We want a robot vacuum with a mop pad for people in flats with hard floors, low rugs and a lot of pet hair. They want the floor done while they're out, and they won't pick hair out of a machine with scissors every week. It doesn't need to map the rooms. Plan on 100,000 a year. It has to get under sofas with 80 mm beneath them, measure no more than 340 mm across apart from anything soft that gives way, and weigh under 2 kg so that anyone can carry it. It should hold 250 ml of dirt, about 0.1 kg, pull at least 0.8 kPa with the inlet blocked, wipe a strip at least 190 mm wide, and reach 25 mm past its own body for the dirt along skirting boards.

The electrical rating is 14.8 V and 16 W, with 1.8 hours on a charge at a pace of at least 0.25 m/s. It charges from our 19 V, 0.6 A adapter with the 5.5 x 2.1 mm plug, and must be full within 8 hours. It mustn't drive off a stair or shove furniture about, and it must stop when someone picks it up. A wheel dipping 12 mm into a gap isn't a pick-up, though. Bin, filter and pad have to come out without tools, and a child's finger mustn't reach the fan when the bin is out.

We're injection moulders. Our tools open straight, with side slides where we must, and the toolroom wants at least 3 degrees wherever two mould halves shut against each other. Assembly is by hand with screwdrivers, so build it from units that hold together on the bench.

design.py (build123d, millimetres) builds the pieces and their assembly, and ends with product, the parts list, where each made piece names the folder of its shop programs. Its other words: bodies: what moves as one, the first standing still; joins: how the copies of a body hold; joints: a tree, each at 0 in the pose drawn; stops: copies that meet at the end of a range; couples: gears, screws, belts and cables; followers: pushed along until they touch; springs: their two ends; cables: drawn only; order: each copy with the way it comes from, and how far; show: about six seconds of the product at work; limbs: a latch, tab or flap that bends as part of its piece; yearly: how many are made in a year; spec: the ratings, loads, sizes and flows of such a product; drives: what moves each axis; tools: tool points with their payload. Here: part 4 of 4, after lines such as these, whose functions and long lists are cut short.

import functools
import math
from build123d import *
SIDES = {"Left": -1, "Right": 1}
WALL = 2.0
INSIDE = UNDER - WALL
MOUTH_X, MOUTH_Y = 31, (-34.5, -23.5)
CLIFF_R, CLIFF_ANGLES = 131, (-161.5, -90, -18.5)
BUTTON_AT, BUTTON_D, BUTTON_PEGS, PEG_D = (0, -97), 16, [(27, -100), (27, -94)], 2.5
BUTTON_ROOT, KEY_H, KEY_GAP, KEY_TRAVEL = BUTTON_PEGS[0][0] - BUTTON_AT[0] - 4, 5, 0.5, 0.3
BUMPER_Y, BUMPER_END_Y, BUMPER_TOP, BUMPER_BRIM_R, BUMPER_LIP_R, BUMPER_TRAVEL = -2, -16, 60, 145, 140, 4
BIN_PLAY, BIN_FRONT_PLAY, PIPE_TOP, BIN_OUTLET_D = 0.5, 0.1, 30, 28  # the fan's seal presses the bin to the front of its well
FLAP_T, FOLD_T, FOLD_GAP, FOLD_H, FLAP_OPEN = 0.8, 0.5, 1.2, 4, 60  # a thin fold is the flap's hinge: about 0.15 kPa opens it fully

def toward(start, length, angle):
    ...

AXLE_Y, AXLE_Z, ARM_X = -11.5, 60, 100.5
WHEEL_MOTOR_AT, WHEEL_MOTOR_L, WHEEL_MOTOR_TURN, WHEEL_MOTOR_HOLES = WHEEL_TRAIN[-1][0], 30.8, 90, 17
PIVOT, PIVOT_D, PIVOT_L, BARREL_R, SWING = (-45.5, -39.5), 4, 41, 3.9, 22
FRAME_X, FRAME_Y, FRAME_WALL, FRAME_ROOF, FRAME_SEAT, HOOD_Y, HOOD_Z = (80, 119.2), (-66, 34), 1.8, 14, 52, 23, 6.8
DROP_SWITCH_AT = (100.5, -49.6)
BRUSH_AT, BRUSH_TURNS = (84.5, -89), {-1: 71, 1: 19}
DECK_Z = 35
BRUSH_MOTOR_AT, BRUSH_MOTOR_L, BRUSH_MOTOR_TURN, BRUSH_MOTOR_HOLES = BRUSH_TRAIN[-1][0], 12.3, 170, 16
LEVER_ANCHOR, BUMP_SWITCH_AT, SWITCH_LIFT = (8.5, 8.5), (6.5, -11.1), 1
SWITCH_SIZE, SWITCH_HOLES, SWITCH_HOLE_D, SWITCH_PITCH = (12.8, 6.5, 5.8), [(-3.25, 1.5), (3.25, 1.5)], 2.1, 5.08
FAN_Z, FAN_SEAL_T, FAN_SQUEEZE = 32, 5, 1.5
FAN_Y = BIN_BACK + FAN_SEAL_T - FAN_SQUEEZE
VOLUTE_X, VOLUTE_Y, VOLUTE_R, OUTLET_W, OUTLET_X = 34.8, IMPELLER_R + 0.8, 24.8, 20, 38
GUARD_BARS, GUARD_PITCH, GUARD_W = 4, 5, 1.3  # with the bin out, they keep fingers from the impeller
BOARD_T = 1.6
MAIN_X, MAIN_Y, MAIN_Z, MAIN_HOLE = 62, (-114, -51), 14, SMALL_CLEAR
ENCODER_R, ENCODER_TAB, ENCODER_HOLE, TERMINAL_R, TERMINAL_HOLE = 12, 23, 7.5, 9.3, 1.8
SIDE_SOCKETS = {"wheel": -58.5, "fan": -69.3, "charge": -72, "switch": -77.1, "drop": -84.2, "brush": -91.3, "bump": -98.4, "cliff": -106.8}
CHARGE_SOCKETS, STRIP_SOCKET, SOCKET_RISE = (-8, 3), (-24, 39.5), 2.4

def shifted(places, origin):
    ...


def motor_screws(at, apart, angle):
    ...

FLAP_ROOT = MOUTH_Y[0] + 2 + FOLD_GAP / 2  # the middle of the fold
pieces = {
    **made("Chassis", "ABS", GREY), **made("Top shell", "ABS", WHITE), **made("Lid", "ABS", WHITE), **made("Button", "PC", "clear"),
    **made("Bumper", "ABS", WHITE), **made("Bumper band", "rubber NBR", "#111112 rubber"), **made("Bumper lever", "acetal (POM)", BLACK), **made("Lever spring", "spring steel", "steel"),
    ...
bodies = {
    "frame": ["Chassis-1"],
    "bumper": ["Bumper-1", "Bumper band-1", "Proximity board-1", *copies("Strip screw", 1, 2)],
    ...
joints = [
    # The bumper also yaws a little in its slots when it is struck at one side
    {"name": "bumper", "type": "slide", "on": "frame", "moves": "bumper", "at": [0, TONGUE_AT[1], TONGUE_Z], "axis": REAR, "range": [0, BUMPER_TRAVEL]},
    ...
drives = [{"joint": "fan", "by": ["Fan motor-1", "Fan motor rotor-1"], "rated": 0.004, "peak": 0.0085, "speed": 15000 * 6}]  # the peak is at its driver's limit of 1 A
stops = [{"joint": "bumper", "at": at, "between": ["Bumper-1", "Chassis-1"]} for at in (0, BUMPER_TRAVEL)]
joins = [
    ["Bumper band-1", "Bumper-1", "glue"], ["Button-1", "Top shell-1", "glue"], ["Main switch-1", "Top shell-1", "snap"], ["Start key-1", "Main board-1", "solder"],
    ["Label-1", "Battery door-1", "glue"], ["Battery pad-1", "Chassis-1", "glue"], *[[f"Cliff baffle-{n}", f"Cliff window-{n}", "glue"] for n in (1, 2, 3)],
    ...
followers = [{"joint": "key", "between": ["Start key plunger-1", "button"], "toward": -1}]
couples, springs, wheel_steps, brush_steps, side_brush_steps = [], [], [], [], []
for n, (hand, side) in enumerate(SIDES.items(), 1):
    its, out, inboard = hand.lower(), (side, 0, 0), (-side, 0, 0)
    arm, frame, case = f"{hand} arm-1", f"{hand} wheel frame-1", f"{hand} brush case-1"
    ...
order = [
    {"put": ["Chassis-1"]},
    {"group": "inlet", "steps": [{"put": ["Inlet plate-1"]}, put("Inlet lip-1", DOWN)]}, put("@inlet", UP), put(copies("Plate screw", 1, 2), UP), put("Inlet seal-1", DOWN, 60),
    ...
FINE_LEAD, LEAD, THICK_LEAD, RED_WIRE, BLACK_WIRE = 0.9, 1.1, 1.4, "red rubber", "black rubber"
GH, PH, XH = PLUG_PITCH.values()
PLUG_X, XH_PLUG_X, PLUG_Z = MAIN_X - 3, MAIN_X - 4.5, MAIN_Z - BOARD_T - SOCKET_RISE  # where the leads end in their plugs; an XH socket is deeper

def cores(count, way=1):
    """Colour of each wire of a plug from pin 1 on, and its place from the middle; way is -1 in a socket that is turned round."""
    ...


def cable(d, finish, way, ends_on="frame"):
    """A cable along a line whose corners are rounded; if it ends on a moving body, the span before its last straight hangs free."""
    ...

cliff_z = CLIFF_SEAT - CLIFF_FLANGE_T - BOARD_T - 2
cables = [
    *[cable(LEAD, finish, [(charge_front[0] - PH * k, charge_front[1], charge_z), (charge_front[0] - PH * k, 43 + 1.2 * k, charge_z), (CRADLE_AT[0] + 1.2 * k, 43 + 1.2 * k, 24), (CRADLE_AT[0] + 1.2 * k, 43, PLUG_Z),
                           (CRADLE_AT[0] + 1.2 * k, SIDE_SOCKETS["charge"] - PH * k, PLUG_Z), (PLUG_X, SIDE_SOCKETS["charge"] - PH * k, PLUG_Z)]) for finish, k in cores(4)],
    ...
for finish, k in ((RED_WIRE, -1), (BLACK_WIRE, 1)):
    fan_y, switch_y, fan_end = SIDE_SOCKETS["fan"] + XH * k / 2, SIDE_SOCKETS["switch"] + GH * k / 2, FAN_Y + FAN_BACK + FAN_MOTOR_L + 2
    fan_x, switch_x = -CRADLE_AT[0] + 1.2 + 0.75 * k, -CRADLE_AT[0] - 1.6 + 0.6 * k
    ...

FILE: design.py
for hand, side in SIDES.items():
    sided = lambda way: [(side * x, y, z) for x, y, z in way]
    plug = lambda name, k=0: (PLUG_X, SIDE_SOCKETS[name] + k, PLUG_Z)
    encoder_x, encoder_z = ARM_X - WHEEL_MOTOR_L - BOARD_T - SOCKET_RISE, AXLE_Z + WHEEL_MOTOR_AT[1]
    cliff = toward((0, 0), CLIFF_R, CLIFF_ANGLES[-1])
    cables += [
        *[cable(FINE_LEAD, finish, sided([plug("wheel", -PH * k), (68.5 + k, SIDE_SOCKETS["wheel"] - PH * k, PLUG_Z), (68.5 + k, -20 - k, PLUG_Z), (encoder_x, -20 - k, encoder_z - PH * k),
                                          (encoder_x, AXLE_Y + WHEEL_MOTOR_AT[0] + ENCODER_TAB - 3, encoder_z - PH * k)]), f"{hand.lower()} arm") for finish, k in cores(5, side)],
        *[cable(FINE_LEAD, finish, sided([plug("cliff", -GH * k), (84 + k, SIDE_SOCKETS["cliff"] - GH * k, PLUG_Z), (123 + 1.1 * k, -68, 24 - side * k), (*pin, 28 - side * k), (*pin, cliff_z)]))
          for finish, k in cores(4, side) for pin in [toward(cliff, GH * side * k, CLIFF_ANGLES[-1] + 90)]],
    ]
    near, far = (shifted([at], BRUSH_AT)[0] for at in motor_screws(BRUSH_MOTOR_AT, 2 * TERMINAL_R, BRUSH_MOTOR_TURN))
    terminal_z = DECK_Z - BRUSH_MOTOR_L - 3
    cables += [
        cable(LEAD, RED_WIRE, sided([plug("brush", -1), (near[0], SIDE_SOCKETS["brush"] - 1, PLUG_Z), (*near, terminal_z)])),
        cable(LEAD, BLACK_WIRE, sided([plug("brush", 1), (66, SIDE_SOCKETS["brush"] + 1, PLUG_Z), (66, -86, 18), (far[0] + 8, far[1], 18), (far[0] + 4.5, far[1], terminal_z + 1), (far[0] + 0.8, far[1], terminal_z + 1)])),
    ]
    for k, pin in ((1, -SWITCH_PITCH), (-1, 0)):
        drop_x, bump_x, reach = DROP_SWITCH_AT[0] - k * SWITCH_PITCH, BRUSH_AT[0] + BUMP_SWITCH_AT[0] + pin, SWITCH_SIZE[1] / 2 + 3.5
        lane_x, loop_y = FRAME_X[0] + 5 + 0.6 * k, DROP_SWITCH_AT[1] + reach + 6 - 0.6 * k
        drop_z, bump_y = FRAME_ROOF - SWITCH_SIZE[2] / 2, BRUSH_AT[1] + BUMP_SWITCH_AT[1] + reach - 1
        cables += [
            cable(FINE_LEAD, "yellow rubber", sided([plug("drop", -GH * k / 2), (lane_x, SIDE_SOCKETS["drop"] - GH * k / 2, drop_z), (lane_x, loop_y, drop_z), (drop_x, loop_y, drop_z), (drop_x, DROP_SWITCH_AT[1] + reach, drop_z)])),
            cable(FINE_LEAD, "blue rubber", sided([plug("bump", GH * k / 2), (bump_x, SIDE_SOCKETS["bump"] + GH * k / 2, PLUG_Z), (bump_x, bump_y, DECK_Z - SWITCH_LIFT - SWITCH_SIZE[2] / 2 - 0.3)])),
        ]

BUTTON_SWING = round(math.degrees((KEY_GAP + KEY_TRAVEL) / (BUTTON_ROOT + 1.5)), 2)

product = {
    "name": "Robot vacuum with mop pad",
    "yearly": 100000,
    "pieces": pieces,
    "bodies": bodies,
    "joins": joins,
    "joints": joints,
    "stops": stops,
    "couples": couples,
    "followers": followers,
    "springs": springs,
    "drives": drives,
    "limbs": [
        {"name": "flap", "of": "Flap-1", "box": [[-MOUTH_X - 2, FLAP_ROOT, PIPE_TOP - FOLD_H - 1], [MOUTH_X + 2, MOUTH_Y[1] + 2, PIPE_TOP + 0.1]], "at": [0, FLAP_ROOT, PIPE_TOP - FOLD_H + FOLD_T / 2], "axis": [-1, 0, 0], "range": [0, FLAP_OPEN]},
        {"name": "button", "of": "Button-1", "box": [[-BUTTON_D, -BUTTON_D, 0], [BUTTON_ROOT, BUTTON_D, MAIN_Z]], "at": [BUTTON_ROOT, 0, WALL + 0.6], "axis": [0, 1, 0], "range": [0, BUTTON_SWING]},
    ],
    "tools": [{"on": "Bin-1", "at": [0, 0, FAN_Z], "payload_kg": 0.1}],  # 250 ml of dirt
    "cables": cables,
    "order": order,
    "show": [
        {"move": {"left arm": SWING, "right arm": SWING, "button": BUTTON_SWING}, "seconds": 0.7},
        {"move": {"button": 0}, "seconds": 0.1},
        {"move": {"left wheel": 540, "right wheel": 540, "left brush": 900, "right brush": 900, "fan": 3600, "caster": -60, "caster roller": 1700, "flap": FLAP_OPEN}, "seconds": 2, "steady": True},
        {"move": {"bumper": BUMPER_TRAVEL}, "seconds": 0.4},
        {"move": {"bumper": 0, "left wheel": 360, "right wheel": 720, "left brush": 1440, "right brush": 1440, "fan": 5760, "caster": 30, "caster roller": 2400}, "seconds": 1.2, "steady": True},
        {"move": {"left wheel": 720, "right wheel": 1080, "left brush": 2160, "right brush": 2160, "fan": 8640, "caster": -60, "caster roller": 3500}, "seconds": 1.4, "steady": True},
        {"move": {"left arm": 0, "right arm": 0, "flap": 0}, "seconds": 0.6},
    ],
    "spec": {"size": [300, 300, None], "grams": 1640, "volts": 14.8, "watts": 16, "run_hours": 1.8,
             # Dirt goes as far as the bin; the air goes on between the guard's bars and through the fan
             "flows": [{"of": "air", "bar": 0.01, "in": [0, sum(MOUTH_Y) / 2, INSIDE], "out": out, "open": {"flap": FLAP_OPEN}, "bore": bore}
                       for out, bore in (([0, 0, FAN_Z], 8), ([VOLUTE_X - 1, round(FAN_Y + 15), FAN_Z + 16], GUARD_PITCH - GUARD_W))]},
}
